**Kick-off: a small tethered underwater vehicle for inspection**

Our customer is a start-up that will hire inspection vehicles to harbour and fish-farm crews. It needs three in crews' hands this season, then 12 a year. The vehicle is unmanned, is flown from a boat through an umbilical, and shows the pilot piles, hulls and pipework. Crews will ask for changes after the first months, and will repair it on the quay with hand tools.

What it must do:

- Work at 200 m in seawater of -2 to 30 °C, and lie on a deck at up to 50 °C.
- Push 180 N ahead, 80 N up or down and 90 N sideways, and turn on the spot.
- Without power, stay upright and rise slowly.
- Show monochrome video from straight ahead to straight down, changing over within 2.5 s, with its own light. The pilot also needs heading and depth, and the boat must be able to track it.
- Carry 3 kg (weight in water) of customers' instruments, plus a lamp or probe of up to 0.5 kg at each front corner.
- Pass upright through a hatch 700 mm wide and 650 mm high, weigh no more than 80 kg in air, and stand on deck unaided.
- Hang from one davit hook, up to 25 mm thick. The pull is 1,400 N with snatch.

The surface unit and the 300 m umbilical, 14 mm thick, are a separate project. They give separately controlled pairs of 0 to 150 V DC, each 2 A continuous and 4 A for 2 s, plus 115 V AC, data and video. The vehicle may draw 1,400 W.

Aim for £15,000 a vehicle in parts and labour, and £6,000 in all for tooling.

We have a general machine and fabrication shop, with plastics forming, moulding, printing, casting, forging, rubber and coating firms within a day's drive.

**Design reasoning**

## What 200 m does to a hull and a shaft

At 200 m the sea presses with 20 bar, or 2 N/mm². That rules out one big dry hull. A body 588 mm wide with half-round sides has a flat 368 mm across. In 20 mm aluminium the flat sees about p·b²/2t² = 2 × 368² / (2 × 20²) = 339 MPa, above the alloy's yield. So the body floods, and only small cylinders stay dry.

The same pressure on a 12 mm propeller shaft pushes it inward with 113 mm² × 2 = 226 N, over twice the thrust I want from a propeller.

| Choice | Taken | Rejected | Why it loses |
|---|---|---|---|
| Body | flooded fairing with foam, sealed cylinders | one dry hull | 339 MPa in 20 mm plate |
| Up and sideways thrust | two units canted 40° | one upright, one crosswise | 70 N each way from ducts of this size, short of 80 and 90 |
| Motors | oil-filled, at sea pressure | dry behind a shaft seal | 20 bar on a seal rated for 5 |
| Fairing | vacuum-formed ABS | injection moulding | one mould this size exceeds the tooling allowance |

## Four propellers for four motions

Two stern propellers, 286 mm apart, give thrust ahead and turning. Two side propellers point up and outward. With 70 N each, they lift with 2 × 70 × sin 40° = 90 N and push sideways with 2 × 70 × cos 40° = 107 N. Any cant from 35 to 49° meets both targets. An upright duct would also have to pass through the middle, where the electronics lie.

The side ducts, 229 mm across, sit in 244 mm arches through the fairing. The vehicle is about 630 mm wide over them.

## One motor, two gear ratios

All four units share a 150 V, 2 A brushed motor that gives 0.45 N m at 4,800 rpm.

- **Stern:** 100 N is estimated to need 1.9 N m at 800 rpm. A 6:1 reducer gives 0.45 × 6 × 0.9 = 2.4 N m.
- **Side:** 70 N is estimated to need 2.4 N m at 600 rpm. An 8:1 reducer gives 3.2 N m.

The reducers are rated at 4 N m and 10 N m peak, against a peak of 6.5. A 6201 bearing takes the thrust. A cross pin drives the hub, so the nut carries no torque. Blades are flat and faired on both edges, to work ahead and astern.

Each stern unit has a compensator that serves two motors. At mid-stroke its spring pushes with about 108 N on a 50 mm piston, which keeps the oil 0.55 bar above the sea. The piston moves 6 mm each way, or 12 ml. That covers about 70 K of warming for an estimated 230 ml of oil, and a relief valve takes any excess.

## A frame that stands, lifts and takes the knocks

Each skid, front leg and fore rail is one bent 34.9 mm tube. Two 6.35 mm bulkheads join the sides, and two inner rails join the bulkheads. Welded tube needs only jigs and is easily changed between vehicles.

The lifting hoop stands 745 mm aft of the nose, because the side thrusters' hangers take up the rails to 694 and the hatch cover, which lifts off, takes up the deck to 735. The centre of gravity is some 70 mm further forward, so the vehicle hangs about 15° nose down and the hook pulls across the hoop with 1,400 × sin 15° = 362 N. On bare legs that gives 362 × 212 / (2 × 201) = 191 MPa at the roots, and welded 6061 yields at about 105. A plate stay therefore ties each leg forward to its rail.

Hoop and brace are 16 mm bar. In 12.7 mm bar I estimate up to 90 MPa at the knees, too thin a margin for a lift, and 16 mm brings that down to 90 × (12.7 / 16)³ = 45 MPa. The bar is bent to a radius of 56 mm, which stretches its outside by 8 / 56 = 14%; at 28 mm it would stretch by 29% and crack. The feet are turned down to 12.7 mm, because 16 mm holes would weaken the 25.4 mm rails too much. With the stays on, each leg takes 181 N across the hoop, 90 mm above its stay, and about half of that moment reaches the foot: 181 × 90 / 2 / 201 = 41 MPa. Each foot is welded to its rail above and below, which closes the hole, and the rail then sees at most 700 × 264 × 169 / 433 / 1,100 = 66 MPa.

## Floating level and looking down

Twenty-six foam slabs fill the fairing's sides, above and outboard of the frame. The foam crushes at 50 bar. Six lead slugs lie in the skids. Foam high and lead low keep the vehicle upright. Each slug removed frees 0.57 kg for payload, which bolts to the aft bulkhead.

The camera swings under the nose. With its cradle it weighs about 2 kg, some 70 mm from the tilt axis, so it needs 2 × 9.81 × 0.07 = 1.4 N m. The gearmotor gives 1.3 × 48/18 = 3.5 N m before losses. A slip clutch yields to knocks.

## Pieces at twelve vehicles a year

At this volume I use stock, jigs and simple forms.

| Pieces | Material | Process, and what it asks |
|---|---|---|
| Skids, legs, rails, stubs, hoop | 6061-T6 | bent in the softer T4 temper and then aged, or sawn; the hoop's feet turned before it is bent; coped, welded |
| Bulkheads, hangers, struts | 5052-H32 | laser-cut; flat outlines, and one hanger folded |
| Motor cans, noses, tail caps, pod, camera | 6061-T6 | turned; round closures with O-rings |
| Collars, compensator heads, cradle | 6061-T6 | milled |
| Shafts, hub nuts | 316 | turned |
| Blades, brackets | 316 | laser-cut |
| Hubs, pistons, sensor cans | acetal | turned |
| Shells, skirts, hatch cover | ABS | vacuum-formed; seam at the widest line, nose drafted 3° |
| Arch liners, tail laps | PA12 | printed; double curves with no tool to pay for |
| Foam | subsea PVC foam | routed slabs |

Motors, reducers, bearings, seals, connectors, camera module, lamp glass, sensors and pinger are bought.

## Leads that keep clear of the propellers

The electronics pod is 178 mm across. Motor leads leave its stern and run forward under it in two cleats; instrument leads leave its front. The umbilical enters the stern cap through a gland that grips it. The lamp has a larger socket than any other lead. Each motor has its own fuse in the pod, and the surface supply limits a stalled motor's current.

## Building it, and opening it on the quay

1. Weld and paint the frame, then load the lead.
2. Build each motor on its tail cap, run it on the bench and screw it into its can.
3. Fit thrusters and compensators, connect and fill the oil, then fit the stern propellers.
4. Slide the pod in from aft. Fit camera, lamp and sensors.
5. Lower the body over the hoop and bolt it. Only then fit the side ducts, because the arches tuck under them.
6. Fit the hatch cover and trim in a tank.

Tail caps, camera and lamp open with a pin spanner.

## Check against the brief

- **200 m:** to be tested. The pod's wall is 4.9 mm at its seals, so 2 × 88.9 / 4.9 = 36 MPa. Its flat stern cap, 16 mm thick, sees more: about 1.24 × 2 × (71 / 16)² = 49 MPa, and more again at its holes. The lamp glass's flat end may see 1.2 × 2 × (12 / 5)² = 14 MPa, where 7 is usual for borosilicate, so it has to be thicker.
- **Temperature:** to be tested. The oil has room for about 70 K of warming.
- **Thrust:** to be tested, both ways. Estimates are 200 N ahead, 90 N vertical and 107 N sideways; opposed stern thrust turns it.
- **Upright and rising:** to be tested in a tank; about 0.9 kg of lift is expected.
- **Camera:** met in air, 90 / 45 = 2 s against 2.5. At 200 m it isn't shown: the tilt seal's drag has still to be worked out. Lamp, compass, depth sensor and pinger are fitted; how well the lamp lights the view is to be tested.
- **Payload:** to be tested in the tank. Six slugs free 3.4 kg, enough for 3 kg, but I expect it to float about 2° tail down. With 0.5 kg at each front corner as well, about 0.9 + 3.4 - 3 - 1 = 0.3 kg of lift remains. The immersion switch and its relays come out of that, so they must be aboard for the tank test. Seawater at 30 °C, some 0.3% lighter, takes another 0.2 kg, so foam must be added.
- **Front corners:** met for carrying; each leg has a clamped bracket, whose strip is stressed to 18 MPa at most, against a yield of about 205. The pod has no spare socket, so added lamps, probes and instruments need their own supply.
- **Hatch:** met, 630 mm wide and 570 mm high, against 700 and 650.
- **Mass:** met by estimate, 70 kg against 80; to be weighed. It stands on its skids, as its centre of gravity lies between their ends.
- **Hook:** the opening is 30 mm against 25, so met. The 1,400 N pull is to be proof-tested: I estimate up to 45 MPa at the hoop's knees, 41 at its feet and 66 in the rails, against 105.
- **Power:** met in steady running, 1,200 + 150 + 35 = 1,385 W against 1,400; the switch's relays must fit in the rest. Four motors at 4 A would bring it to 2,585 W for 2 s, and the buyer has to say whether that is allowed.
- **Hand-tool repair:** met in part. The side propellers and ducts must come off before the body, and a motor that has been opened needs an oil pump to refill it. A hand-worked one must go with each vehicle, and isn't in the model yet. A bent skid needs a welder, so a spare frame has to be agreed with the buyer.
- **Three this season:** not shown; suppliers must be asked for delivery times.
- **Cost:** not costed. Before release, parts and labour must be priced against £15,000, and tooling against £6,000. The shared motor, formed ABS, stock tube and laser-cut plate serve it.

Two more weak spots stay open. It lands toes first, because it hangs nose down, and the load on the toes is still to be worked out. The stern rings clear the skids by only 5 mm, so a bent skid can touch one; the stern shafts must be raised. Two others could hurt someone, and safety in air is a need still missed: an immersion switch must cure both, by cutting the supply to propellers and lamp in air. The wire guards cover only the motor side of each propeller, and even there let a finger through, so power stays off on deck, and whenever hands reach for the vehicle afloat. There the switch can't help, so that hazard remains until finger-tight guards for both sides are worked out. Finger-tight guards, with 8 mm between 2.5 mm wires, would block 2.5 / 10.5 = 24% of each side of a duct, and the thrust has only a tenth to spare. The lamp needs water to cool it, and also stays off on deck. The switch mustn't take spray for the sea. The pod has no spare socket, so the switch's place has to be worked out, and so have relays for the four motors and the lamp.

The model that follows doesn't have the switch and its relays yet, and they hold up its release.

design.py (build123d, millimetres) builds the pieces and their assembly, and ends with product, the parts list, where each made piece names the folder of its shop programs. Its other words: bodies: what moves as one, the first standing still; joins: how the copies of a body hold; joints: a tree, each at 0 in the pose drawn; stops: copies that meet at the end of a range; loops: pins that close a linkage; couples: gears, screws, belts and cables; followers: pushed along until they touch; springs: their two ends; cables: drawn only; order: each copy with the way it comes from, and how far; show: about six seconds of the product at work; along: threaded on before the wire is fixed; yearly: how many are made in a year; spec: the ratings, loads, sizes and flows of such a product; drives: what moves each axis; tools: tool points with their payload; unit: two parts of one bought reducer or screw. Part 1 of 4:

FILE: design.py
"""Sea Pup, a tethered inspection vehicle. x runs to port, y aft from the nose, z up from the floor."""

import functools
from math import atan2, cos, degrees, hypot, radians, sin, sqrt, tan

from build123d import *


hull_length, hull_half, hull_r, hull_depth = 1225, 294, 110, 102
fore_z, aft_z = 349, 396  # the parting line, under the band
ramp_from, ramp_to, ramp_r = 486, 740, 180
nose_r, tail_length, draft = 80, 150, 3
shell, cover_wall, recess_slope = 3.2, 2.4, 77
hatch_half, hatch_from, hatch_to, hatch_r, hatch_gap = 139, 165, 735, 14, 0.3
slot_half, slot_from, slot_r = 110, 186, 20
hatch_screw_x, hatch_screw_ys, ledge_hole_ys, ledge_screw_y = 125, (211, 513, 697), (821, 1065), 765
vent_x, vent_y, vent_d = 99, 205, 18
spine_nose, spine_shoulder, spine_tail = (0, 236, 524), (50, 350, 517), (47, 728, 502)
spine_toe, spine_heel, spine_edge_r, spine_cheek_r = (41, 193), (118, 387), 3, 220
arch_y, arch_r, arch_flare, arch_tuck = 632, 122, 20, 40
cant, cross_z = 40, 178  # the side shafts' slope, and the height at which their axes cross
facet_from, facet_angle, facet_blend = 358, 65, 16  # the countersunk lip of an arch
liner_wall, liner_from, liner_flange, bond_gap = 5, 252, 12, 0.15
fore_skirt_to, aft_skirt_from, aft_skirt_x = 464, 760, 228
belly_half, belly_from, belly_r = 208, 25, 40  # the open underside
band_width, band_thick, band_fore_to, band_aft_from = 15, 1, 482, 756
pinger_y, pinger_d, pinger_length, pinger_proud, pinger_screw_x, pinger_hole = 107, 57, 80, 50, 47, 64
cage_y, cage_top, cage_wire, cage_bend, cage_foot_r, cage_knee_r, cage_angles = 94, 511, 4, 8, 69, 36, (46, -46, 139, -139)
cage_hub_d, cage_hub_height, stay_rise = 24, 19, 6
stay_hole = 8  # the cage's stay enters the spine at its top, and the air under the spine leaves round it
foam_x, foam_step, foam_gap, fore_slab, aft_slab, rib_thick = 112, (152, 15), 0.05, 50.8, 63.5, 19.05
fore_rib_y, aft_rib_y, body_bolt_x = 185, 939, 145
lap_width, lap_thick, lap_gap = 24, 5, 0.1  # strips that back the seam where no foam does

deck_z, poop_z = fore_z + hull_depth, aft_z + hull_depth
sink = hull_r - hull_depth  # the shoulders' centres lie beyond the parting line, which gives them draft
tail_from, side_x = hull_length - tail_length, hull_half - hull_r
ramp = degrees(atan2(aft_z - fore_z, ramp_to - ramp_from))

# Frame
tube_d, tube_wall, rail_d, plate = 34.925, 3.175, 25.4, 6.35
skid_x, skid_end, skid_toe, leg_rake, tube_bend, rear_leg_y = 185, 1153, 152, 21, 80, 935
frame_z, rail_x, rail_z, mid_y, overhang = 340, 100, 335, 478, 6
stub_z, stub_x, plug_head = 243, 80, 5
bail_y, bail_d, bail_foot, bail_knee, bail_apex, bail_bend, brace_z, brace_apex = 745, 16, 12.7, 508, 573, 56, 486, 519
web_x, hang = 60, 15  # on a hook the vehicle hangs so many degrees nose down
bail_stay_head, bail_stay_foot = (452, 488), (632, 660)  # heights on the bail's leg, and places along the rail
lead_d, slug_length, slugs, lead_y, lead_rod = 27.5, 100, 3, 850, 580  # trims it level, with 0.9 kg of lift in seawater
payload_xs, payload_z = (55, 85), 251  # a payload bolts to the aft bulkhead, over the lead, and a slug comes off for each 0.57 kg of it
skid_spigot, skid_lock, skid_tap, sink_d = 30, 9, 12, 10.2
bracket_z, bracket_turn, bracket_thick, strip_width, strip_length, shelf_drop = 122, 45, 3.04, 18, 84, 32
clamp_width, clamp_thick = 12, 0.6
lead_tie_z, lead_tie_band, instrument_lead_d = 148, (3.6, 1.2), 6
keel_z, motor_lead_d, cleat_thick, cleat_holes = 290, 7, 6, (25, 42)  # the motor leads run under the pod in two cleats

skid_z, frame_top = tube_d / 2, frame_z + tube_d / 2
aft_y = rear_leg_y - tube_d / 2 - plate
leg_y = skid_toe - (stub_z - skid_z) * tan(radians(leg_rake))
stub_past = (stub_z - frame_z) / cos(radians(leg_rake)) + tube_bend * tan(radians(45 + leg_rake / 2))  # how far the stub lies into the upper bend
stub_y, stub_rake, stub_notch = leg_y + stub_past**2 / (2 * tube_bend), leg_rake - degrees(stub_past / tube_bend), tube_d + 0.6

# Thrusters: z runs along the shaft, from the seal carrier's face toward the propeller
stern_x, stern_y, stern_z, side_out = 143, 1082, 174, 267
stern_reach, side_reach = 163, 44  # the length of the nose
can_d, can_length, can_thread, nose_d, boss_seat, nose_thread = 63.5, 154, 58, 44.45, 42, 36
flange, spigot, fine, relief = 6, 18, 1.5, 2.65  # every screwed closure: M x 1.5 behind an O-ring of 2 mm cord
carrier_length, carrier_flange, tail_pilot, port_r = 24, 4, 5, 19
bar_d, journal, tail_journal, stack_z, stack, rotor_d, commutator_d = 15.875, 12, 10, 70, 50, 40, 24
bell_d, bell_pilot, yoke_d, yoke_length, tie_r, tie_length, brush_angle = 53, 3, 56, 88, 23, 120, 60
reducer_length, reducer_pilot, sun_bore, sun_length, drive_depth, drive_flat = 29, 2, 8, 13, 18, 1
motor_torque, motor_rpm, stern_ratio, side_ratio, gear_yield = 0.45, 4800, 6, 8, 0.9  # N m at 150 V and 2 A
bleed_spot, bleed_tap, airway = (7.938, 0.6), 6.5, 3
seal_wall, carrier_bleed_r, carrier_spot, carrier_tap, carrier_airway = 8, 14.5, 2, 6, 2
spanner_d, spanner_depth, tail_spanner_r, camera_spanner_r, lamp_spanner_r = 4, 5, 21, 30, 21  # two holes for a pin spanner in each closure that is opened for service
hub_d, hub_tip_d, hub_length, hub_gap, hub_edge, nut_seat, nut_d = 66, 60, 72, 2, 12, 44, 16
drive_pin_d, drive_pin_z = 4, 5
blade_z, blade_root, blade_chords, blade_thick, tip_gap = 24, 35, (46, 38), 2.66, 2
blade_bevel, blade_land = 7, 0.4  # degrees; both edges are faired from both sides, to run ahead and astern
stern_pitch, side_pitch = 10, 30  # degrees; a stern propeller gives 100 N for 1.9 N m at 800 rpm, a side one 70 N for 2.4 N m at 600; each draws under 1.9 A
pin_d, pin_from, pin_to, pin_slit, lock_r, lock_bore = 10, 12.5, 53, 2.8, 21, 9.525
stern_ring, side_ring, ring_from = (279.4, 267, 56), (228.6, 204, 66), -17  # outside, bore, length
boss_d, boss_length, boss_edge, strut_thick, strut_widths, strut_angle = 58, 34, 0.5, 4.76, (24, 12), 55
boss_lock, boss_groove = 5, (40, 5.3)  # the boss's screws stand in a groove of the nose
guard_wire, guard_radii = 2.5, (45, 63, 81, 99, 117)
guard_sink, guard_slot, guard_throat, stake_mark, stake_from = 2.5, 2.6, 1.5, (2.1, 1.6), 2.4  # the hoops are staked into the struts' front edges
stern_blade_angle, side_blade_angle, can_tie_y = -4, -71, 880
collar_width, collar_wall, collar_holes, slit = 25, 6, (14, 48), 2

# Oil compensators, in the stern thrusters' heads
head_y, head_af, head_length, head_bore, head_wall, head_holes = 505, 80, 76, 50, 14, (12, 29)
head_plug, piston_length, piston_stroke, rod_d = 16, 14, 6, 8
piston_cord, piston_land, piston_groove = 3, 4, 4  # the O-ring is squeezed by more than the piston's play
plug_seat, head_steps, head_lead_in = 52, (8.5, 20), 0.7  # the bore steps out, so that no O-ring rubs over a cross hole
valve_spot, valve_thread = (16, 0), 8  # the relief valve
sleeve_bore, sleeve_slot, sleeve_pilot = 57.15, (11, 120), 12
sleeve_window = (40, 14, 8)  # width, start and corner radius
clevis_y, lever_arm, lever_thick, block_thick = 462, 52, 4.76, 22

# Pod
pod_z, pod_d, pod_bore, pod_seat, pod_seam, pod_end = 408, 177.8, 165.1, 168, 1004, 1187
pod_fore_flange, pod_aft_flange, pod_ring, pod_spigot, pod_screw_at, pod_pcd = 22, 16, 6, 28, 8, 152
pod_relief, pod_vent, pry_angles, pry_slot = 12, (0, 50), (125, 305), (10, 11.113, 2.5)
lamp_port, port_ring, depth_spot = (0, 12), 50, (0, -28)
aft_ports, umbilical_port, earth_spot = [(48, -22), (-48, -22), (18, -50), (-18, -50)], (0, 12), (0, -28)
loom_earth = (62, 8)  # beside the fuse board, where a key reaches it
tray_thick, tray_width, tray_length, tray_drop, tray_lip, tray_holes = 1.9, 96, 270, 44, 14, (28, 18)
board_thick, telemetry_size, telemetry_at, fuse_size, board_inset = 1.6, (84, 150), 185, (110, 84), 5
telemetry_plugs = {"tilt": (-34, -48), "pinger": (-34, -16), "inclinometer": (-34, 14), "supply": (-34, 44), "compass": (34, -48), "depth": (34, -16), "camera": (34, 14), "data": (34, 44)}
fuse_plugs = {"motors": (-14, 33), "mains": (24, 33), "inboard": (47, 4), "link": (-49, 11), "loom": (-49, -11), 1: (36, -33), 2: (-36, -33), 3: (12, -33), 4: (-12, -33)}
transformer_at, transformer_pitch, pillar_length = 58, 70, 18

# Camera and its tilt drive
tilt_y, tilt_z, tilt_x, camera_drop, camera_ahead, camera_pitch = 95, 290, -58, 66, 125, 35
tilt_range = (-camera_pitch, 90 - camera_pitch)  # from straight ahead to straight down
camera_d, camera_length, camera_thread, port_d, port_thick, port_thread, bezel_length = 82.55, 195, 72, 66, 18, 70, 10
cap_d, cap_length, cap_floor, cradle_width = 92, 46, 4, 30
tilt_d, tilt_seat, tilt_rise, tilt_cup_length, tilt_port = 95.25, 84, 14, 98, (-20, -14)
tilt_bore, tilt_floor, cup_relief, cup_screw_angles = 82.4, 9, 9, (30, 150, 285)  # the cup pushes on, one way only
wheel_teeth, pinion_teeth, gear_module, gear_width, gear_plate = 48, 18, 1, 8, 4.76
stop_d, stop_r, stop_groove, stop_over = 6, 17, (6.35, 4.5), 1  # the stop pin's groove runs a degree past each end of the range
switch_travel, switch_pressed, pot_ear_r, pot_ears = 1.6, 0.8, 13.5, (25, 155)
tilt_screws, tilt_pillars, motor_screw_x = [(28, 22), (-28, 22), (0, 46)], [(33, 10), (-33, 10), (20, 40), (-20, 40)], 10
gear_centres = gear_module * (wheel_teeth + pinion_teeth) / 2

# Lamp and the two sensor cans
lamp_d, lamp_length, lamp_x, lamp_thread, glass_d, glass_length, lamp_edge = 57.15, 44, 141, 48, 32, 44, 8
glass_washer, washer_squeeze, skirt_play = 1.5, 0.25, 1.5  # the glass lies between a PTFE seat, which bears the sea's push, and a soft washer, and touches no metal
sensor_d, sensor_length, sensor_xs, sensor_y, sensor_z = 57.15, 74, (103, 36), 416, 129
sensor_seat, sensor_bore, sensor_floor, sensor_screw_angles = 48, 46, 10, (90, 270)  # the cans push on without turning
compass_length, inclinometer_length = 40, 30
hanger_thick, hanger_bend, hanger_z, sensor_holes = 4.76, 7.5, 218, (11, 14)


MID, LOW, HIGH, SIDES = Align.CENTER, Align.MIN, Align.MAX, (1, -1)
UP, DOWN, FLIP = (MID, MID, LOW), (MID, MID, HIGH), Rot(180, 0, 0)


def block(x, y, z):
    """A box between two values on each axis."""
    return Solid.make_box(x[1] - x[0], y[1] - y[0], z[1] - z[0], Plane((x[0], y[0], z[0])))


def both(shape):
    return [shape, shape.mirror(Plane.YZ)]


def polar(r, angle):
    return (r * cos(radians(angle)), r * sin(radians(angle)))


def mirrored(half):
    """A whole outline from its right half, which is listed from the bottom up."""
    return [*half, *((-x, y) for x, y in half[::-1] if x)]


def section(outside, inside=(), edge=0.5, start=0.0):
    """Half the section of a round piece along Z. Steps are (diameter, length), or (diameter, length, end diameter) for a taper.
    Outside corners are chamfered by edge, except beside a groove."""
    total, corners = sum(step[1] for step in outside), []
    for steps, way in ((outside, 1), (inside or [(0, total)], -1)):
        run, z = [], start
        for k, (d, length, *end) in enumerate(steps):
            near = [steps[j][0] for j in (k - 1, k + 1) if 0 <= j < len(steps)]
            groove = len(near) == 2 and length <= 6 and all(way * (other - d) > 0 for other in near)
            run += [(d / 2, z, groove), ((end or [d])[0] / 2, z + length, groove)]
            z += length
        corners += run[::way]
    corners = [c for c, before in zip(corners, corners[-1:] + corners) if hypot(c[0] - before[0], c[1] - before[1]) > 1e-6]
    points = []
    for before, here, after in zip(corners[-1:] + corners, corners, corners[1:] + corners[:1]):
        at, into, out = Vector(here[:2]), Vector(here[:2]) - Vector(before[:2]), Vector(after[:2]) - Vector(here[:2])
        cut = min(edge, 0.45 * into.length, 0.45 * out.length)
        square = into.normalized().cross(out.normalized()).Z > 0.99 and here[0] > 0 and not (before[2] or after[2]) and cut > 0.15
        points += [at - into.normalized() * cut, at + out.normalized() * cut] if square else [at]
    return Plane.XZ * Face(Wire.make_polygon(points))


def seal_land(bore, lands=(1.35, 1.35)):
    """Steps of a plug with an O-ring of 2 mm cord, squeezed by a quarter."""
    return [(bore - 0.06, lands[0]), (bore - 3, relief), (bore - 0.06, lands[1])]


def screwed_plug(thread, length=spigot):
    """Steps of a closure's male half, from its tip to its flange."""
    return [(thread, length - 8), (thread - 2.2, relief), *seal_land(thread + 2)]


def screwed_mouth(thread):
    """Steps of a closure's female half, from the mouth inward."""
    return [(thread + 2, 7), (thread, spigot - 5)]


def relieved_mouth(seat, relieved, depth):
    """Steps of a push-on closure's mouth: the O-ring passes the screw holes untouched, and a slope leads it onto its seat."""
    return [(seat + 2, relieved), (seat + 2, 3, seat), (seat, depth - relieved - 3)]


def core(thread):
    return thread - 1.6


def drill(at, along, d, depth):
    """The metal that a hole takes away."""
    return Solid.make_cylinder(d / 2, depth, Plane(at, z_dir=along))


def tap_hole(at, along, d, depth, pitch):
    """A blind tapped hole, with the core drilled two pitches deeper."""
    return drill(at, along, d, depth) + drill(at, along, d - pitch, depth + 2 * pitch)


def spanner_holes(r, z, way, depth=spanner_depth):
    """Two holes in the face at z, for a pin spanner."""
    return [((0, s * r, z), (0, 0, way), spanner_d, depth) for s in SIDES]


def radial(r, angle, z):
    """A place on a round piece's outside, with Z pointing out of it."""
    return Rot(0, 0, angle) * Pos(r, 0, z) * Rot(0, 90, 0)


def inward(r, angle, z):
    """The same place as a point and a way in."""
    return (*polar(r, angle), z), (*polar(-1, angle), 0)


def wire_piece(points, d, r, wall=0.0):
    """Round stock bent through points in the XZ plane."""
    with BuildPart() as part:
        with BuildLine(Plane.XZ) as line:
            FilletPolyline(*points, radius=r)
        with BuildSketch(Plane(line.wire() @ 0, z_dir=line.wire() % 0)):
            Circle(d / 2)
            if wall:
                Circle(d / 2 - wall, mode=Mode.SUBTRACT)
        sweep(path=line.wire())
    return part.part


def flat_piece(outline, thickness):
    with BuildPart() as part:
        extrude(outline, thickness, dir=(0, 0, 1))
    return part.part


def round_piece(outside, inside=(), edge=0.5, start=0.0):
    with BuildPart() as part:
        revolve(section(outside, inside, edge, start), Axis.Z)
    return part.part


# The fairing
def side_plane(s=1):
    """A side thruster's axis is this plane's Z; s is 1 to port, -1 to starboard."""
    return Plane((0, arch_y, cross_z), x_dir=(0, s, 0), z_dir=(s * cos(radians(cant)), 0, sin(radians(cant))))


def on_deck(x, y, below=0.0):
    """The place on the deck at x, y, with Z square to it."""
    foot = ramp_from - hull_depth * tan(radians(ramp / 2))
    z = min(max(deck_z + (y - foot) * tan(radians(ramp)), deck_z), poop_z)
    return Pos(x, y, z) * Rot(ramp if deck_z < z < poop_z else 0, 0, 0) * Pos(0, 0, -below)


def parting(start, end):
    with BuildLine(Plane.YZ) as line:
        FilletPolyline((start, fore_z), (ramp_from, fore_z), (ramp_to, aft_z), (end, aft_z), radius=ramp_r)
    return line.wire()


@functools.cache
def hull(inset=0.0, side=1, lip=0.0):
    """The fairing as a solid, above (1) or below (-1) its parting line, and lip beyond it."""
    r, keep = hull_r - inset, LOW if side > 0 else HIGH
    with BuildPart() as stern:
        with BuildSketch(Plane.YZ.offset(side_x)) as tail:
            with Locations((tail_from, aft_z - side * sink)):
                Ellipse(tail_length - inset, r)
                Rectangle(hull_length, hull_length, align=(LOW, keep), mode=Mode.INTERSECT)
        extrude(amount=-2 * side_x)
        add(both(revolve(tail.sketch.face(), Axis((side_x, 0, aft_z - side * sink), (0, side, 0)), 90, mode=Mode.PRIVATE)))
        split(bisect_by=Plane((0, 0, aft_z - side * lip), z_dir=(0, 0, side)))
    with BuildPart() as part:
        with BuildSketch(Plane.XZ.offset(sink)):
            with Locations((0, fore_z - side * sink)):
                SlotOverall(2 * (side_x + r), 2 * r)
            with Locations((0, fore_z - side * lip)):
                Rectangle(hull_length, hull_length, align=(MID, keep), mode=Mode.INTERSECT)
        sweep(path=parting(-sink, tail_from))
        split(bisect_by=Plane((0, inset, fore_z), z_dir=(0, cos(radians(draft)), -side * sin(radians(draft)))))
        fillet([e for e in part.faces().sort_by(Axis.Y)[0].edges() if side * (e.center().Z - fore_z) > 1], nose_r - inset)
        add(stern.part)
    return part.part


def recess(inset=0.0):
    """The hatch cover's seat, which runs on aft as a ledge beside the pod."""
    grow, depth = inset * tan(radians(45 - recess_slope / 2)), cover_wall + inset
    joint = ramp_from - hull_depth
    with BuildPart() as part:
        with BuildSketch(Plane.XY.offset(deck_z - depth)):
            with Locations((0, hatch_from - grow)):
                RectangleRounded(2 * (hatch_half + grow), ramp_from, hatch_r + grow, align=(MID, LOW))
        extrude(amount=2 * depth, taper=-recess_slope)
        split(bisect_by=Plane.XZ.offset(-joint))
        sweep(part.faces().sort_by(Axis.Y)[-1], parting(joint, hull_length))
    return part.part


def well(half, front, r, back=hull_length + 50):
    """An upright prism with round fore corners, to which the hatch cover is trimmed."""
    with BuildPart() as part:
        with BuildSketch() as plan:
            with Locations((0, front)):
                Rectangle(2 * half, back - front, align=(MID, LOW))
            fillet(plan.vertices().group_by(Axis.Y)[0], r)
        extrude(amount=2 * poop_z)
    return part.part


def tunnel(grow=0.0, start=liner_from - 20):
    """The port arch's passage: round, and flared forward at its foot."""
    r, a = arch_r + grow, radians(arch_flare)
    b, reach = radians(arch_tuck), 1.2 * arch_r
    fore, aft = Vector(-r * cos(a), r * sin(a)), Vector(r * cos(b), -r * sin(b))
    with BuildPart() as part:
        with BuildSketch(side_plane().offset(start)):
            Circle(r)
            Polygon(fore, fore - Vector(sin(a), cos(a)) * 2 * reach, aft - Vector(sin(b), cos(b)) * reach, aft, align=None)
        extrude(amount=hull_half)
    return part.part


def facet(inset=0.0):
    """The shallow cone that opens out the port arch's lip."""
    slope, rise = tan(radians(facet_angle)), facet_from - inset / sin(radians(facet_angle))
    with BuildPart() as part:
        with Locations(side_plane().offset(rise - arch_r / slope)):
            Cone(0, 150 * slope, 150, align=(MID, MID, LOW), rotation=(0, 0, -90))
    return part.part


@functools.cache
def deck_form(inset=0.0, lip=0.0):
    """The upper shell's untrimmed shape, with its hatch recess and arch lips."""
    with BuildPart() as part:
        add(hull(inset, 1, lip))
        add(both(facet(inset)), mode=Mode.SUBTRACT)
        fillet(part.faces().filter_by(GeomType.CONE).edges().filter_by(lambda e: e.center().Z > aft_z + 20), facet_blend - inset)
        add(recess(inset), mode=Mode.SUBTRACT)
    return part.part


cage_feet = [(cage_foot_r * sin(radians(a)), cage_y - cage_foot_r * cos(radians(a))) for a in (0, *cage_angles)]
hatch_screws = [(s * hatch_screw_x, y) for y in hatch_screw_ys for s in SIDES]
deck_holes = {6.4: cage_feet, 4.5: hatch_screws[:2] + [(s * hatch_screw_x, ledge_screw_y) for s in SIDES], 6.6: [(s * pinger_screw_x, pinger_y) for s in SIDES], 9: [(s * hatch_screw_x, y) for y in ledge_hole_ys for s in SIDES]}


def deck_opening():
    """The slot that the pod lies in, with the pinger's notch at its head."""
    with BuildSketch() as plan:
        with Locations((0, slot_from)):
            RectangleRounded(2 * slot_half, hull_length, slot_r, align=(MID, LOW))
        with Locations((0, pinger_y - pinger_hole / 2)):
            SlotOverall(slot_from, pinger_hole, rotation=90, align=(LOW, MID))
    return plan.sketch


@functools.cache
def make_upper_shell():
    with BuildPart() as part:
        add(deck_form())
        add(deck_form(shell), mode=Mode.SUBTRACT)
        extrude(deck_opening(), 2 * poop_z, mode=Mode.SUBTRACT)
        add(both(tunnel(liner_wall)), mode=Mode.SUBTRACT)
        with BuildSketch(Plane.XY.offset(fore_z + hull_depth / 2)):
            for d, spots in deck_holes.items():
                with Locations(spots):
                    Circle(d / 2)
        extrude(amount=hull_r, mode=Mode.SUBTRACT)
        with Locations([on_deck(*spot) for spot in hatch_screws[2:]]):
            Cylinder(4.5 / 2, 6 * shell, mode=Mode.SUBTRACT)
    return part.part


@functools.cache
def spine(inset=0.0):
    """The hatch cover's hump, which clears the pod."""
    nose, shoulder, tail = Vector(spine_nose), Vector(spine_shoulder), Vector(spine_tail)
    toe, heel, across = Vector(*spine_toe, deck_z), Vector(*spine_heel, deck_z), Vector(1, 0, 0)
    inward = cover_wall + spine_edge_r
    planes = [Plane(a, z_dir=(b - a).cross(c - a)).offset(-inward) for a, b, c in ((nose, nose + across, tail), (nose, toe - across, toe), (nose, toe, shoulder), (shoulder, heel, tail))]
    with BuildPart() as core:
        with Locations((0, hatch_from, deck_z - 12)):
            Box(2 * hatch_half + 20, hatch_to - hatch_from + 20, hull_r, align=(MID, LOW, LOW))
        for plane in planes + [Plane(p.origin - across * 2 * p.origin.X, z_dir=p.z_dir - across * 2 * p.z_dir.X) for p in planes[2:]]:
            split(bisect_by=plane, keep=Keep.BOTTOM)
        fillet([e for e in core.edges() if all(abs(p.to_local_coords(Vector(abs(e.center().X), e.center().Y, e.center().Z)).Z) < 0.01 for p in planes[2:])], spine_cheek_r)
        offset(amount=inward - inset)
    return core.part


@functools.cache
def cover_form(inset=0.0):
    with BuildPart() as part:
        add([hull(inset), spine(inset)])
    return part.part


stay_end = Vector(0, spine_nose[1], cage_top + stay_rise)


@functools.cache
def make_hatch_cover():
    with BuildPart() as part:
        add(cover_form())
        add(cover_form(cover_wall), mode=Mode.SUBTRACT)
        add(well(hatch_half - hatch_gap, hatch_from + hatch_gap, hatch_r - hatch_gap, hatch_to), mode=Mode.INTERSECT)
        with Locations([on_deck(*spot) for spot in hatch_screws]):
            Cylinder(4.5 / 2, 6 * shell, mode=Mode.SUBTRACT)
        with Locations([on_deck(s * vent_x, vent_y) for s in SIDES]):
            Cylinder(vent_d / 2, 6 * shell, mode=Mode.SUBTRACT)
        with Locations(stay_end):
            Cylinder(stay_hole / 2, 24, rotation=(90, 0, 0), mode=Mode.SUBTRACT)
    return part.part


wide, tall = (-hull_half - 9, hull_half + 9), (0, 2 * poop_z)


def belly_opening():
    with BuildSketch() as plan:
        with Locations((0, belly_from)):
            Rectangle(2 * belly_half, fore_skirt_to, align=(MID, LOW))
        fillet(plan.vertices().group_by(Axis.Y)[0], belly_r)
    return plan.sketch


@functools.cache
def make_fore_skirt():
    with BuildPart() as part:
        add(hull(0, -1))
        add(hull(shell, -1), mode=Mode.SUBTRACT)
        add(block(wide, (-9, fore_skirt_to), tall), mode=Mode.INTERSECT)
        extrude(belly_opening(), fore_z + sink, mode=Mode.SUBTRACT)
    return part.part


@functools.cache
def make_aft_skirt(s=1):
    with BuildPart() as part:
        add(hull(0, -1))
        add(hull(shell, -1), mode=Mode.SUBTRACT)
        add(block((aft_skirt_x, wide[1]), (aft_skirt_from, hull_length), tall), mode=Mode.INTERSECT)
        if s < 0:
            mirror(about=Plane.YZ, mode=Mode.REPLACE)
    return part.part


@functools.cache
def make_arch_liner(s=1):
    """The arch's wall, which also closes the fairing between the skirts' ends and the arch. Its flange is bonded under the shell."""
    zone = block((slot_half + 8, wide[1]), (fore_skirt_to + bond_gap, aft_skirt_from - bond_gap), tall)
    with BuildPart() as part:
        add(tunnel(liner_wall, liner_from) & deck_form())
        add(tunnel(liner_wall, liner_from) & hull(0, -1))
        add((tunnel(liner_wall + liner_flange, liner_from) & deck_form(shell + lap_gap)) - deck_form(shell + lap_gap + lap_thick, 1))
        add((hull(0, -1) - hull(shell, -1)) & block((aft_skirt_x, wide[1]), (fore_skirt_to, aft_skirt_from), tall))
        add(zone, mode=Mode.INTERSECT)
        add(tunnel(0, liner_from - 40), mode=Mode.SUBTRACT)
        if s < 0:
            mirror(about=Plane.YZ, mode=Mode.REPLACE)
    return part.part


def band_runs(fore):
    """A band as straight lengths and (radius, degrees) bends of its inner face, turning left."""
    x = side_x + sqrt(hull_r**2 - sink**2) + 0.05
    if fore:
        r = nose_r + 0.5
        return (-x, band_fore_to, -90), [band_fore_to - r + 0.05, (r, 90), 2 * (x - r), (r, 90), band_fore_to - r + 0.05]
    land = 2  # flat between the stern's two curves
    a, b = x - side_x + 0.3 - 0.6 * land, tail_length - 0.1 - 0.8 * land
    skew = hypot(a, b)
    wide_r, tight_r = (skew**2 + (b - a) * skew) / (2 * a), (skew**2 - (b - a) * skew) / (2 * b)
    turn = degrees(atan2(a, b))
    return (x + 0.3, band_aft_from, 90), [tail_from - band_aft_from, (wide_r, turn), land, (tight_r, 90 - turn), side_x - slot_half]


def curved_strip(start, runs, width, thick):
    x, y, heading = start
    with BuildPart() as part:
        with BuildLine() as line:
            at, way = Vector(x, y), Vector(polar(1, heading))
            for run in runs:
                leg = JernArc(at, way, *run) if isinstance(run, tuple) else Line(at, at + way * run)
                at, way = leg @ 1, leg % 1
        with BuildSketch(Plane((x, y, 0), x_dir=(*polar(1, heading - 90), 0), z_dir=(*polar(1, heading), 0))):
            Rectangle(thick, width, align=(LOW, MID))
        sweep(path=line.wire())
    return part.part


@functools.cache
def make_band(fore=True):
    return curved_strip(*band_runs(fore), band_width, band_thick)


def nose_lap_runs():
    """Its edges touch the fairing's inside, and adhesive fills the wedge between them."""
    reach, inset = lap_width / 2 + bond_gap, shell + lap_thick
    x, y, r = side_x + sqrt((hull_r - shell) ** 2 - (sink + reach) ** 2) - lap_thick, inset + reach * tan(radians(draft)), nose_r - inset + 1.5
    return (-x, y + r, -90), [(r, 90), 2 * (x - r), (r, 90)]


@functools.cache
def make_nose_lap():
    """It is bonded across the seam from inside, and locates the skirt."""
    return curved_strip(*nose_lap_runs(), lap_width, lap_thick)


def slab_outline(fore, taper=1.0):
    """The fairing's inside across the port half, above and outboard of the frame; heights from the parting line."""
    r, floor = taper * (hull_r - shell) - foam_gap, frame_top + plate - (fore_z if fore else aft_z)
    with BuildSketch() as outline:
        with Locations((0, -sink)):
            SlotOverall(2 * (side_x + r), 2 * r)
        Rectangle(hull_length, hull_length, align=(MID, HIGH), mode=Mode.SUBTRACT)
        mirror(about=Plane.XZ)
        with Locations((foam_x, 0)):
            Rectangle(hull_length, hull_length, align=(LOW, MID), mode=Mode.INTERSECT)
        with Locations(((belly_half if fore else aft_skirt_x) + 4, floor)):
            Rectangle(hull_length, hull_length, align=(HIGH, HIGH), mode=Mode.SUBTRACT)
        with Locations((foam_step[0], hull_depth - foam_step[1])):
            Rectangle(hull_length, hull_length, align=(HIGH, LOW), mode=Mode.SUBTRACT)
        fillet(outline.vertices().filter_by(lambda v: foam_x + 1 < v.X and (abs(v.Y - floor) < 0.01 or abs(v.Y - hull_depth + foam_step[1]) < 0.01)), 9)
    return outline.sketch


@functools.cache
def make_foam_slab(fore=True):
    return flat_piece(slab_outline(fore), fore_slab if fore else aft_slab)


arch_slab_y, tail_slab_y = aft_rib_y - 2 * aft_slab - fore_slab, aft_rib_y + rib_thick + 2 * aft_slab


@functools.cache
def make_arch_foam():
    """Its shoulder is cut back, to clear the arch's countersunk lip."""
    with BuildPart() as part:
        extrude(slab_outline(False), fore_slab, dir=(0, 0, 1))
        with Locations(Pos(0, cross_z - aft_z, 0) * Rot(0, 0, cant) * Pos(facet_from - shell, 0, 0)):
            Box(hull_r, 2 * hull_half, fore_slab, align=(LOW, MID, LOW), mode=Mode.SUBTRACT)
    return part.part


@functools.cache
def make_tail_foam():
    inset = shell + lap_gap + lap_thick
    return flat_piece(slab_outline(False, (hull_r - inset) / (hull_r - shell) * sqrt(1 - ((tail_slab_y + aft_slab - tail_from) / (tail_length - inset)) ** 2)), aft_slab)


@functools.cache
def make_tail_lap():
    """It follows both curves of the stern. Z is 0 on the seam."""
    with BuildPart() as part:
        with Locations((0, 0, -aft_z)):
            add(hull(shell + lap_gap) & block((aft_skirt_x, wide[1]), (tail_slab_y + bond_gap, hull_length), (aft_z, aft_z + lap_width / 2)))
            add(hull(shell + lap_gap + lap_thick, 1, 1), mode=Mode.SUBTRACT)
        mirror(about=Plane.XY)
    return part.part


def rib_bolt(fore):
    return (body_bolt_x, frame_top + plate - (fore_z if fore else aft_z), rib_thick / 2), (0, 1, 0)


@functools.cache
def make_rib(fore=True):
    with BuildPart() as part:
        extrude(slab_outline(fore), rib_thick, dir=(0, 0, 1))
        add(tap_hole(*rib_bolt(fore), 8, 26, 1.25), mode=Mode.SUBTRACT)
    return part.part


def foot_z(x, y):
    """The height of the deck just aft of a cage foot, where its flange comes down."""
    behind = max(nose_r + (hull_depth - nose_r) * tan(radians(draft)) - y - 4.5, 0)
    return deck_z - nose_r + sqrt(nose_r**2 - behind**2)


def cage_path(nose):
    deck = (foot_z(*cage_feet[0]) if nose else deck_z) - cage_top
    return [(cage_foot_r, deck - 14), (cage_foot_r, deck + 14), (cage_knee_r - 10 * nose, 0), (6.5, 0)]


@functools.cache
def make_cage_leg(nose=False):
    return wire_piece(cage_path(nose), cage_wire, cage_bend)


@functools.cache
def make_cage_foot():
    return round_piece([(6.3, 12), (9, 3)], [(cage_wire + 0.1, 15)], 0.3, -12)


stay_length = stay_end.Y + 8 - (cage_y - cage_hub_d / 2)


@functools.cache
def make_cage_stay():
    return round_piece([(cage_wire, stay_length)], edge=0.4)


cage_hub_holes = [(*inward(cage_hub_d / 2, a - 90, 0), cage_hub_d / 2 - 6.3) for a in (0, *cage_angles)] + [(*inward(cage_hub_d / 2, -90, stay_rise), cage_hub_d)]
cage_hub_top = cage_hub_height - 5


@functools.cache
def make_cage_hub():
    with BuildPart() as part:
        revolve(section([(cage_hub_d, cage_hub_height)], edge=0, start=-5), Axis.Z)
        fillet(part.edges().sort_by(Axis.Z)[-1], 4)
        add([drill(at, way, cage_wire + 0.1, depth) for at, way, depth in cage_hub_holes], mode=Mode.SUBTRACT)
        add(drill((0, 0, cage_hub_top), (0, 0, -1), 3, cage_hub_top - stay_rise), mode=Mode.SUBTRACT)
    return part.part


socket_depth, socket_ledge, socket_r, socket_tap = pinger_length - pinger_proud - shell - 1.6, 4, 39, 16  # the pinger stands on the ledge
socket_thick, socket_bore = socket_depth + socket_ledge, 45
pinger_lock = inward(socket_r, 90, socket_thick - socket_depth / 2)


@functools.cache
def make_pinger_socket():
    with BuildPart() as part:
        with BuildSketch() as plan:
            Circle(socket_r)
            SlotCenterToCenter(2 * pinger_screw_x, 20)
            fillet(plan.vertices().filter_by(lambda v: abs(v.Y) > 1 and abs(v.X) < socket_r), 10)
            Circle(socket_bore / 2, mode=Mode.SUBTRACT)
        extrude(amount=socket_thick)
        add(drill((0, 0, socket_thick), (0, 0, -1), pinger_d + 0.3, socket_depth), mode=Mode.SUBTRACT)
        add([drill(*pinger_lock, 5, 12), *(tap_hole((s * pinger_screw_x, 0, socket_thick), (0, 0, -1), 6, socket_tap, 1) for s in SIDES)], mode=Mode.SUBTRACT)
    return part.part


# The frame: aluminium, TIG welded in a jig and painted
skid_path = [(skid_end, skid_z), (skid_toe, skid_z), (skid_toe - (frame_z - skid_z) * tan(radians(leg_rake)), frame_z), (mid_y + plate + 3, frame_z)]
skid_drains = [((rear_leg_y, 0, tube_d), (0, 0, -1)), *(((y, 0, 0), (0, 0, 1)) for y in (300, 1080))]  # under the rear leg, and underneath
skid_screw = ((skid_end - skid_lock, 0, tube_d), (0, 0, -1))


@functools.cache
def make_skid():
    """Skid, raked front leg and fore rail in one length; X runs aft."""
    with BuildPart() as part:
        add(wire_piece(skid_path, tube_d, tube_bend, tube_wall))
        add([drill(*hole, 6, tube_d / 2) for hole in skid_drains], mode=Mode.SUBTRACT)
        with Locations(skid_screw[0]):
            CounterSinkHole(4.5 / 2, sink_d / 2, tube_d / 2, 90)
    return part.part


def coped_tube(d, start, end, notch=tube_d):
    """A tube along X whose end fits round a frame tube on the Z axis."""
    with BuildPart() as part:
        with BuildSketch(Plane.YZ.offset(start)):
            Circle(d / 2)
            Circle(d / 2 - tube_wall, mode=Mode.SUBTRACT)
        extrude(amount=end - start)
        Cylinder(notch / 2, 2 * tube_d, mode=Mode.SUBTRACT)
    return part.part


leg_span, stub_span = (7, frame_top - skid_z), (12, skid_x - stub_x)


@functools.cache
def make_rear_leg():
    return coped_tube(tube_d, *leg_span)


@functools.cache
def make_stub():
    return coped_tube(rail_d, *stub_span, stub_notch)


rail_span = (mid_y - overhang, aft_y + plate + overhang)
bail_hole = ((bail_y, 0, rail_d / 2), (0, 0, -1), bail_foot + 0.1, rail_d)


@functools.cache
def make_rail():
    with BuildPart() as part:
        with BuildSketch(Plane.YZ.offset(rail_span[0])):
            Circle(rail_d / 2)
            Circle(rail_d / 2 - tube_wall, mode=Mode.SUBTRACT)
        extrude(amount=rail_span[1] - rail_span[0])
        add(drill(*bail_hole), mode=Mode.SUBTRACT)
    return part.part


bail_path = mirrored([(rail_x, rail_z - rail_d / 2 - 3), (rail_x, bail_knee), (0, bail_apex)])
brace_path = mirrored([(rail_x - 2, brace_z), (0, brace_apex)])


@functools.cache
def make_bail():
    """Its feet are turned down, to keep the holes in the rails small, and their shoulders stand on the rails."""
    with BuildPart() as part:
        add(wire_piece(bail_path, bail_d, bail_bend))
        for s in SIDES:
            shoulder = ((s * rail_x, 0, rail_z + rail_d / 2), (0, 0, -1))
            add(drill(*shoulder, 2 * bail_d, 2 * rail_d) - drill(*shoulder, bail_foot, 2 * rail_d), mode=Mode.SUBTRACT)
    return part.part


@functools.cache
def make_brace():
    with BuildPart() as part:
        add(wire_piece(brace_path, bail_d, bail_bend))
        add(wire_piece(bail_path, bail_d + 0.1, bail_bend), mode=Mode.SUBTRACT)  # coped to the legs, which already curve inward here
    return part.part


@functools.cache
def make_bail_web():
    """It fills the corner between bail and brace."""
    with BuildPart() as part:
        with BuildSketch():
            add(Face(Wire.make_polygon([*bail_path[1:3], *brace_path[1::-1]])))
            for path in (bail_path, brace_path):
                add(bent_strip(path, bail_d + 0.1, bail_bend - bail_d / 2 - 0.05), mode=Mode.SUBTRACT)
            with Locations((web_x, brace_z)):
                Rectangle(rail_x, rail_x, align=(LOW, LOW), mode=Mode.INTERSECT)
        extrude(amount=plate, dir=(0, 0, 1))
    return part.part


@functools.cache
def make_bail_stay():
    """The hook pulls aft of the hoop's plane, and this ties the top of a leg forward to its rail. X runs aft."""
    leg, rail = bail_y - bail_d / 2, rail_z + rail_d / 2
    return flat_piece(pierced([*((y, rail) for y in bail_stay_foot), *((leg, z) for z in bail_stay_head)], 2, {}), plate)


def pierced(points, r, holes, windows=()):
    """A plate's outline with round corners, round holes {diameter: places} and windows."""
    with BuildSketch() as outline:
        add(Face(Wire.make_polygon(points)))
        fillet(outline.vertices(), r)
        for d, spots in holes.items():
            with Locations(spots):
                Circle(d / 2, mode=Mode.SUBTRACT)
        for window in windows:
            add(pierced(window, 8, {}), mode=Mode.SUBTRACT)
    return outline.sketch


def pair(*spots):
    return [(s * x, y) for x, y in spots for s in SIDES]


block_x = stern_x - 7 - block_thick / 2
head_bolts = pair(*((stern_x + s * head_holes[0], stern_z + head_holes[1]) for s in SIDES))
block_bolts = pair((block_x, stern_z + lever_arm - 8), (block_x, stern_z + lever_arm + 14))
hanger_bolts = [(x, hanger_z + 26) for x in (34, 88)]
pod_bolts = [polar(pod_pcd / 2, 45 + 90 * k) for k in range(4)]
collar_bolts = pair(*((stern_x + s * collar_holes[0], stern_z + collar_holes[1]) for s in SIDES))
anode_bolts, cleat_bolts = pair((140, 300)), pair((cleat_holes[0], keel_z - cleat_holes[1]))


@functools.cache
def make_mid_bulkhead():
    half = [(104, 230), (112, stern_z + 18), (166, stern_z + 18), (166, 290), (210, 312), (210, 364), (98, 364), (88, 460), (52, 490)]
    holes = {tube_d + 0.3: pair((skid_x, frame_z)), rail_d + 0.3: pair((rail_x, rail_z)), 128: [(0, pod_z)], 6.6: head_bolts + [(x, pod_z + z) for x, z in pod_bolts], 5.5: block_bolts + hanger_bolts}
    return flat_piece(pierced(mirrored(half), 6, holes, [mirrored([(142, 256), (142, 306)])]), plate)


saddle_top, saddle_liner = 445, 1.5


@functools.cache
def make_aft_bulkhead():
    half = [(104, 238), (116, stern_z + 35), (166, stern_z + 35), (166, 268), (200, 280), (200, frame_top), (106, frame_top), (106, saddle_top)]
    holes = {rail_d + 0.3: pair((rail_x, rail_z)), pod_d + 2 * saddle_liner: [(0, pod_z)], 6.6: collar_bolts + anode_bolts + pair(*((x, payload_z) for x in payload_xs)), 5.5: cleat_bolts}
    return flat_piece(pierced(mirrored(half), 5, holes, [mirrored([(108, 264), (108, 302)])]), plate)


@functools.cache
def make_lead_cleat():
    """The leads lie along Y0, and snap in from below."""
    lanes = [(x, 0) for x, _ in aft_ports]
    with BuildPart() as part:
        with BuildSketch():
            add(pierced(mirrored([(58, -7), (58, 10), (cleat_holes[0] + 7, cleat_holes[1] + 7)]), 4, {5.5: pair(cleat_holes), motor_lead_d: lanes}))
            with Locations(lanes):
                Rectangle(motor_lead_d - 2, 10, align=(MID, HIGH), mode=Mode.SUBTRACT)
        extrude(amount=cleat_thick)
    return part.part


saddle_wrap, saddle_width = 220, 16


@functools.cache
def make_saddle_liner():
    with BuildPart() as part:
        with BuildSketch(Plane.XZ):
            with Locations((pod_d / 2, 0)):
                Rectangle(saddle_liner, saddle_width, align=(LOW, MID))
        revolve(axis=Axis.Z, revolution_arc=saddle_wrap)
    return part.part


fore_bolt_y, aft_bolt_y = fore_rib_y + rib_thick / 2, aft_rib_y + rib_thick / 2


@functools.cache
def make_bridge():
    return flat_piece(pierced(mirrored([(100, 55), (200, 120), (200, 212), (124, 212), (112, 160), (60, 112)]), 10, {9: pair((body_bolt_x, fore_bolt_y))}), plate)


@functools.cache
def make_pad():
    x, y = body_bolt_x - skid_x, aft_bolt_y - rear_leg_y
    return flat_piece(pierced([(x - 16, -28), (23, -28), (23, 30), (x - 16, 30)], 6, {9: [(x, y)], 8: [(0, 0)]}), plate)


rail_out, rail_up = (rail_x * cos(radians(cant)) + (rail_z - cross_z) * sin(radians(cant)), (rail_z - cross_z) * cos(radians(cant)) - rail_x * sin(radians(cant)))


@functools.cache
def make_thruster_hanger():
    top = rail_up - rail_d / 2
    holes = {can_d + 1: [(0, 0)], 6.6: [(collar_holes[1], s * collar_holes[0]) for s in SIDES]}
    return flat_piece(pierced(mirrored([(30, -44), (62, -22), (62, top)]), 8, holes), plate)


@functools.cache
def make_tilt_hanger():
    top, gap = frame_top - tilt_z, journal / 2 + 2
    return flat_piece(pierced([(-40, top), (-40, gap), (gap, gap), (gap, -gap), (-14, -gap), (-14, -24), (40, -24), (40, top)], 6, {5.5: tilt_screws}), plate)


@functools.cache
def make_tube_plug():
    return round_piece([(rail_d - 2 * tube_wall - 0.2, 16), (rail_d, plug_head)], [(5, 16 + plug_head)], 1, -16)


skid_plug_d = tube_d - 2 * tube_wall - 0.3
skid_plug_lock = (*inward(skid_plug_d / 2, 90, -skid_lock), 4, 11.5)


@functools.cache
def make_skid_plug():
    """It carries the ballast's rod, and comes out with it."""
    with BuildPart() as part:
        revolve(section([(skid_plug_d, skid_spigot), (tube_d, plug_head)], [(6, skid_tap), (5, 2), (0, skid_spigot + plug_head - skid_tap - 2)], 1, -skid_spigot), Axis.Z)
        add(tap_hole(*skid_plug_lock, 0.7), mode=Mode.SUBTRACT)
    return part.part


@functools.cache
def make_bracket_strip():
    return flat_piece(pierced(mirrored([(strip_width / 2, 12 - strip_length), (strip_width / 2, 12)]), 4, {}), bracket_thick)


shelf_r, shelf_pivot = 22, 20


@functools.cache
def make_bracket_shelf():
    """The quadrant on which a second lamp or a probe is aimed."""
    with BuildPart() as part:
        with BuildSketch():
            with Locations((shelf_pivot, 0)):
                Circle(shelf_r)
            Rectangle(shelf_pivot, 2 * shelf_r, align=(LOW, MID))
            Rectangle(shelf_r, 4 * shelf_r, align=(HIGH, MID), mode=Mode.SUBTRACT)
            with Locations((shelf_pivot, 0)):
                SlotArc(Edge.make_circle(13, start_angle=-50, end_angle=50), 7, mode=Mode.SUBTRACT)
                with PolarLocations(13, 2, 90):
                    Circle(2, mode=Mode.SUBTRACT)
            with Locations((shelf_pivot - 6, 0)):
                Circle(5.5 / 2, mode=Mode.SUBTRACT)
        extrude(amount=bracket_thick)
    return part.part


@functools.cache
def make_bracket_swivel():
    return flat_piece(pierced([(-9, -14), (9, -14), (9, 36), (-9, 36)], 7, {5.5: [(0, 0), (0, 27)]}), bracket_thick)


# Thrusters
nose_recess = (46, 10)


def nose_steps(reach):
    """Outside and inside of a nose, from the motor end. The short one slopes upward, and its throat is a cone, up which air runs to the seal carrier."""
    land, seat, throat = boss_lock - boss_groove[1] / 2, boss_seat - 0.05, reach + flange + spigot - 44
    back = [nose_recess, (24, throat)] if reach == stern_reach else [(48, 2), (48, spigot, 24), (24, nose_recess[1] + throat - spigot - 2)]
    front = [(32, 10), (nose_thread + 0.3, relief), (nose_thread, 13 - relief), (nose_thread + 2, 7)]
    neck = [(nose_d, reach - carrier_flange - boss_length), (seat, land), boss_groove, (seat, boss_length - land - boss_groove[1])]
    return [*screwed_plug(can_thread), (can_d, flange), *neck], [*back, *front]


nose_bleed = inward(nose_d / 2 - bleed_spot[1], 90, 10 - stern_reach)  # the spot face of a stern motor's bleed screw, which is set uppermost


def nose_airway():
    """From the bleed screw to the top of the oil in a level motor's can."""
    at, down = nose_bleed
    start = Vector(0, nose_recess[0] / 2 - 4, nose_recess[1] - stern_reach - flange - spigot)
    run = Vector(at) + Vector(down) * bleed_tap - start
    return tuple(start - run.normalized()), tuple(run.normalized()), airway, run.length + 1


@functools.cache
def make_nose(reach):
    return round_piece(*nose_steps(reach), 0.8, -reach - flange - spigot)


@functools.cache
def make_long_nose():
    at, down = nose_bleed
    with BuildPart() as part:
        add(make_nose(stern_reach))
        add([drill(at, -Vector(down), bleed_spot[0], 2), tap_hole(at, down, 4, bleed_tap, 0.7), drill(*nose_airway())], mode=Mode.SUBTRACT)
    return part.part


carrier_holes = [((*polar(16.5, a), 0), (0, 0, -1), 3, 3) for a in (0, 180)]  # for a pin spanner
carrier_bleed = ((0, carrier_bleed_r, -carrier_spot), (0, 0, -1))
carrier_vent = (*carrier_bleed, carrier_airway, seal_wall + 7 + relief - carrier_spot)


def carrier_blank():
    inside = [(27, carrier_length - seal_wall - 7 - relief), (30, relief), (25, 1, 24), (24, 6), (16, seal_wall)]
    return round_piece([*screwed_plug(nose_thread, carrier_length - carrier_flange), (boss_seat - 0.2, carrier_flange)], inside, 0.8, -carrier_length)


@functools.cache
def make_seal_carrier():
    """The seal goes in from the oil's side, against a shoulder, so that no pressure can push it out.
    The recess behind it is the top of the oil in a side motor, and is bled through the face, with the hub off."""
    with BuildPart() as part:
        add(carrier_blank())
        add([drill(*hole) for hole in carrier_holes], mode=Mode.SUBTRACT)
        add([drill(carrier_bleed[0], (0, 0, 1), bleed_spot[0], carrier_spot), tap_hole(*carrier_bleed, 3, carrier_tap, 0.5), drill(*carrier_vent)], mode=Mode.SUBTRACT)
    return part.part


@functools.cache
def make_motor_can():
    mouth = screwed_mouth(can_thread)
    with BuildPart() as part:
        revolve(section([(can_d, can_length)], [*mouth, (core(can_thread), can_length - 2 * (spigot + 2)), *mouth[::-1]], 0.7), Axis.Z)
    return part.part


bell_z = spigot + bell_pilot
tail_length_all = tail_pilot + flange + bell_z
brush_screws, motor_earth = [polar(port_r, a) for a in (90, 270)], polar(port_r, -55)
tie_spots, tie_tap = [polar(tie_r, brush_angle + s * 90) for s in SIDES], 9
tail_holes = spanner_holes(tail_spanner_r, -tail_pilot - flange, 1)

@functools.cache
def make_tail_cap():
    """The motor's end bell. Two tie rods, which pass between the magnets, hold stator and reducer on its pilot, and so time the brushes to the field.
    The whole motor is wired and run on the bench, and screws into the can as one. Z is 0 on the can's end, and runs into the motor."""
    outside = [(sleeve_bore - 0.15, tail_pilot), (can_d, flange), *screwed_plug(can_thread)[::-1], (bell_d - 0.04, bell_pilot)]
    with BuildPart() as part:
        revolve(section(outside, [(0, tail_length_all - 8), (17, 2), (22, 6)], 0.6, -tail_pilot - flange), Axis.Z)
        add([drill((x, 0, bell_z), (0, 0, -1), d, tail_length_all) for x, d in ((port_r, 12), (-port_r, 6))], mode=Mode.SUBTRACT)
        add([tap_hole((*spot, bell_z), (0, 0, -1), 3, 7, 0.5) for spot in (*brush_screws, motor_earth)], mode=Mode.SUBTRACT)
        add([tap_hole((*spot, bell_z), (0, 0, -1), 4, tie_tap, 0.7) for spot in tie_spots], mode=Mode.SUBTRACT)
        add([drill(*hole) for hole in tail_holes], mode=Mode.SUBTRACT)
    return part.part


def can_end(reach):
    return -reach - flange - can_length


bearing_z, key_length, key_width, shaft_edge = -carrier_length - 10, 24, 4, 0.8
reducer_z = spigot + yoke_length
sun_z, reducer_face, tie_pocket = reducer_z - reducer_pilot, reducer_z + reducer_length, 5
drive_z = reducer_face + 8 - drive_depth  # where a propeller shaft ends in its reducer
ground = (tail_journal + 0.01, journal + 0.01, journal - 0.04)  # the bearings' seats, m5, and the track of seal and hub
rotor_steps = (bell_z - 6, [(ground[0], 6), (12.5, 1.5), (bar_d, sun_z - bell_z - 1.7), (sun_bore - 0.03, sun_length - 1)])


@functools.cache
def make_rotor_shaft():
    start, steps = rotor_steps
    with BuildPart() as part:
        revolve(section(steps, (), shaft_edge, start), Axis.Z)
        add(block((sun_bore / 2 - drive_flat, bar_d), (-bar_d, bar_d), (sun_z, reducer_face)), mode=Mode.SUBTRACT)
        with BuildSketch(Plane.YZ.offset(bar_d / 2 - 2.5)):
            with Locations((0, stack_z)):
                SlotOverall(key_length, key_width, rotation=90)
        extrude(amount=bar_d, mode=Mode.SUBTRACT)
    return part.part


def shaft_steps(reach):
    start, stub = can_end(reach) + drive_z, drive_depth + 1
    return start, [(journal - 0.03, stub), (bar_d, bearing_z - start - stub), (ground[1], 10), (11.5, 1.1), (ground[2], carrier_length - 1.1 + nut_seat), (7.7, 3), (10, 15)]


@functools.cache
def make_shaft(reach):
    """It runs in the thrust bearing and in the reducer's output, which drives it by a flat."""
    start, steps = shaft_steps(reach)
    with BuildPart() as part:
        revolve(section(steps, (), shaft_edge, start), Axis.Z)
        add(drill(*inward(journal, 0, drive_pin_z), drive_pin_d, 2 * journal), mode=Mode.SUBTRACT)
        add(block((journal / 2 - drive_flat, bar_d), (-bar_d, bar_d), (start, start + drive_depth + 0.5)), mode=Mode.SUBTRACT)
    return part.part


hub_top, blade_angles, lock_depth, drive_slot = hub_gap + hub_length, (0, 120, 240), 26, (25, drive_pin_d + 0.2)


@functools.cache
def make_hub():
    with BuildPart() as part:
        revolve(section([(hub_d, hub_length / 2), (hub_d, hub_length / 2, hub_tip_d)], [(journal, nut_seat + 2 - hub_gap), (nut_d + 0.2, hub_top - nut_seat - 2)], 0, hub_gap), Axis.Z)
        fillet(max(part.edges().group_by(Axis.Z)[-1], key=lambda e: e.radius), hub_edge)
        chamfer(part.edges().group_by(Axis.Z)[0], 0.6)
        with BuildSketch(Plane.XY.offset(drive_pin_z + drive_pin_d / 2)):
            SlotCenterToCenter(*drive_slot)
        extrude(amount=-drive_pin_z, mode=Mode.SUBTRACT)
        for a in blade_angles:
            add(drill(*inward(hub_d / 2, a, blade_z), pin_d, hub_d / 2 - pin_from + 1), mode=Mode.SUBTRACT)
            add([drill((*polar(lock_r, a), hub_top), (0, 0, -1), d, depth) for d, depth in ((lock_bore, lock_depth), (5, hub_top - blade_z))], mode=Mode.SUBTRACT)
    return part.part


nut_length, nut_slot, nut_crown = hub_top - nut_seat - 2, (1.984, 2.5), 7


def nut_blank():
    return round_piece([(nut_d, nut_length)], [(10, 18), (8.5, nut_length - nut_crown - 18), (0, nut_crown)])


@functools.cache
def make_hub_nut():
    """A screw through its crown jams on the shaft's end, so that neither way of turning loosens it."""
    with BuildPart() as part:
        add(nut_blank())
        add(drill((0, 0, nut_length), (0, 0, -1), 4, nut_crown), mode=Mode.SUBTRACT)
        with Locations((0, 0, nut_length)):
            Box(2 * nut_d, nut_slot[0], 2 * nut_slot[1], mode=Mode.SUBTRACT)
    return part.part


def blade_edges(ring):
    """The two long edges, each with the blade on its left."""
    corner = sqrt((ring[1] / 2 - tip_gap) ** 2 - (blade_chords[1] / 2) ** 2)
    return [[Vector(x, s * chord / 2) for x, chord in zip((blade_root, corner), blade_chords)][::-s] for s in SIDES]


def blade_outline(ring):
    first, second = blade_edges(ring)
    with BuildSketch() as outline:
        with BuildLine():
            Polyline(*first, *second)
            ThreePointArc(second[1], (ring[1] / 2 - tip_gap, 0), first[0])
        make_face()
        fillet(outline.vertices().filter_by(lambda v: abs(v.Y) > 1), 2)
    return outline.sketch


@functools.cache
def make_blade(ring):
    with BuildPart() as part:
        extrude(blade_outline(ring), blade_thick, dir=(0, 0, 1))
        for start, end in blade_edges(ring):
            outward = (end - start).normalized().cross(Vector(0, 0, 1))
            for s in SIDES:
                bevel = Plane(start + (0, 0, (blade_thick + s * blade_land) / 2), z_dir=outward * sin(radians(blade_bevel)) + (0, 0, s * cos(radians(blade_bevel))))
                split(bisect_by=bevel, keep=Keep.BOTTOM)
    return part.part


dimple_depth = 2.5


def pin_blank():
    return round_piece([(pin_d - 0.04, pin_to - pin_from)], (), 0.8, pin_from)


def pin_dimples(pitch):
    """The blade's screw enters one of them and so fixes the pitch; the other serves the opposite hand."""
    return [(*inward(pin_d / 2, a, lock_r), 5.1, dimple_depth) for a in (180 - pitch, pitch)]


@functools.cache
def make_blade_pin(pitch):
    with BuildPart() as part:
        add(pin_blank())
        with Locations((0, 0, blade_root)):
            Box(pin_slit, 2 * pin_d, pin_to, align=UP, mode=Mode.SUBTRACT)
        add([drill(*dimple) for dimple in pin_dimples(pitch)], mode=Mode.SUBTRACT)
    return part.part


@functools.cache
def make_duct(ring):
    """The stern ring is a plain hoop; the side duct has a bell mouth."""
    outside, bore, length = ring
    wall = (outside - bore) / 2
    with BuildPart() as part:
        with BuildSketch(Plane.XZ) as profile:
            with Locations((bore / 2, ring_from)):
                Rectangle(wall, length, align=(LOW, LOW))
            fillet(profile.vertices().group_by(Axis.Y)[-1].sort_by(Axis.X)[0], wall - 2.5)
            fillet(profile.vertices().filter_by(lambda v: v.X > outside / 2 - 0.1), 2)
        revolve(axis=Axis.Z)
    return part.part


boss_screws = [inward(boss_d / 2, a, boss_lock - carrier_flange - boss_length) for a in (225, 315)]


@functools.cache
def make_duct_boss():
    """It is bored and tapped once the duct is welded."""
    with BuildPart() as part:
        revolve(section([(boss_d, boss_length)], [(boss_seat, boss_length)], boss_edge, -carrier_flange - boss_length), Axis.Z)
        add([drill(*screw, 5, 10) for screw in boss_screws], mode=Mode.SUBTRACT)
    return part.part


def strut_corners(ring):
    """Radius and place along the shaft; the front edge, which carries the guard, comes first."""
    root, tip, back = boss_d / 2, ring[1] / 2 - 0.05, ring_from + strut_widths[1]
    return [(root, back - strut_widths[0]), (tip, ring_from), (tip, back), (root, back)]
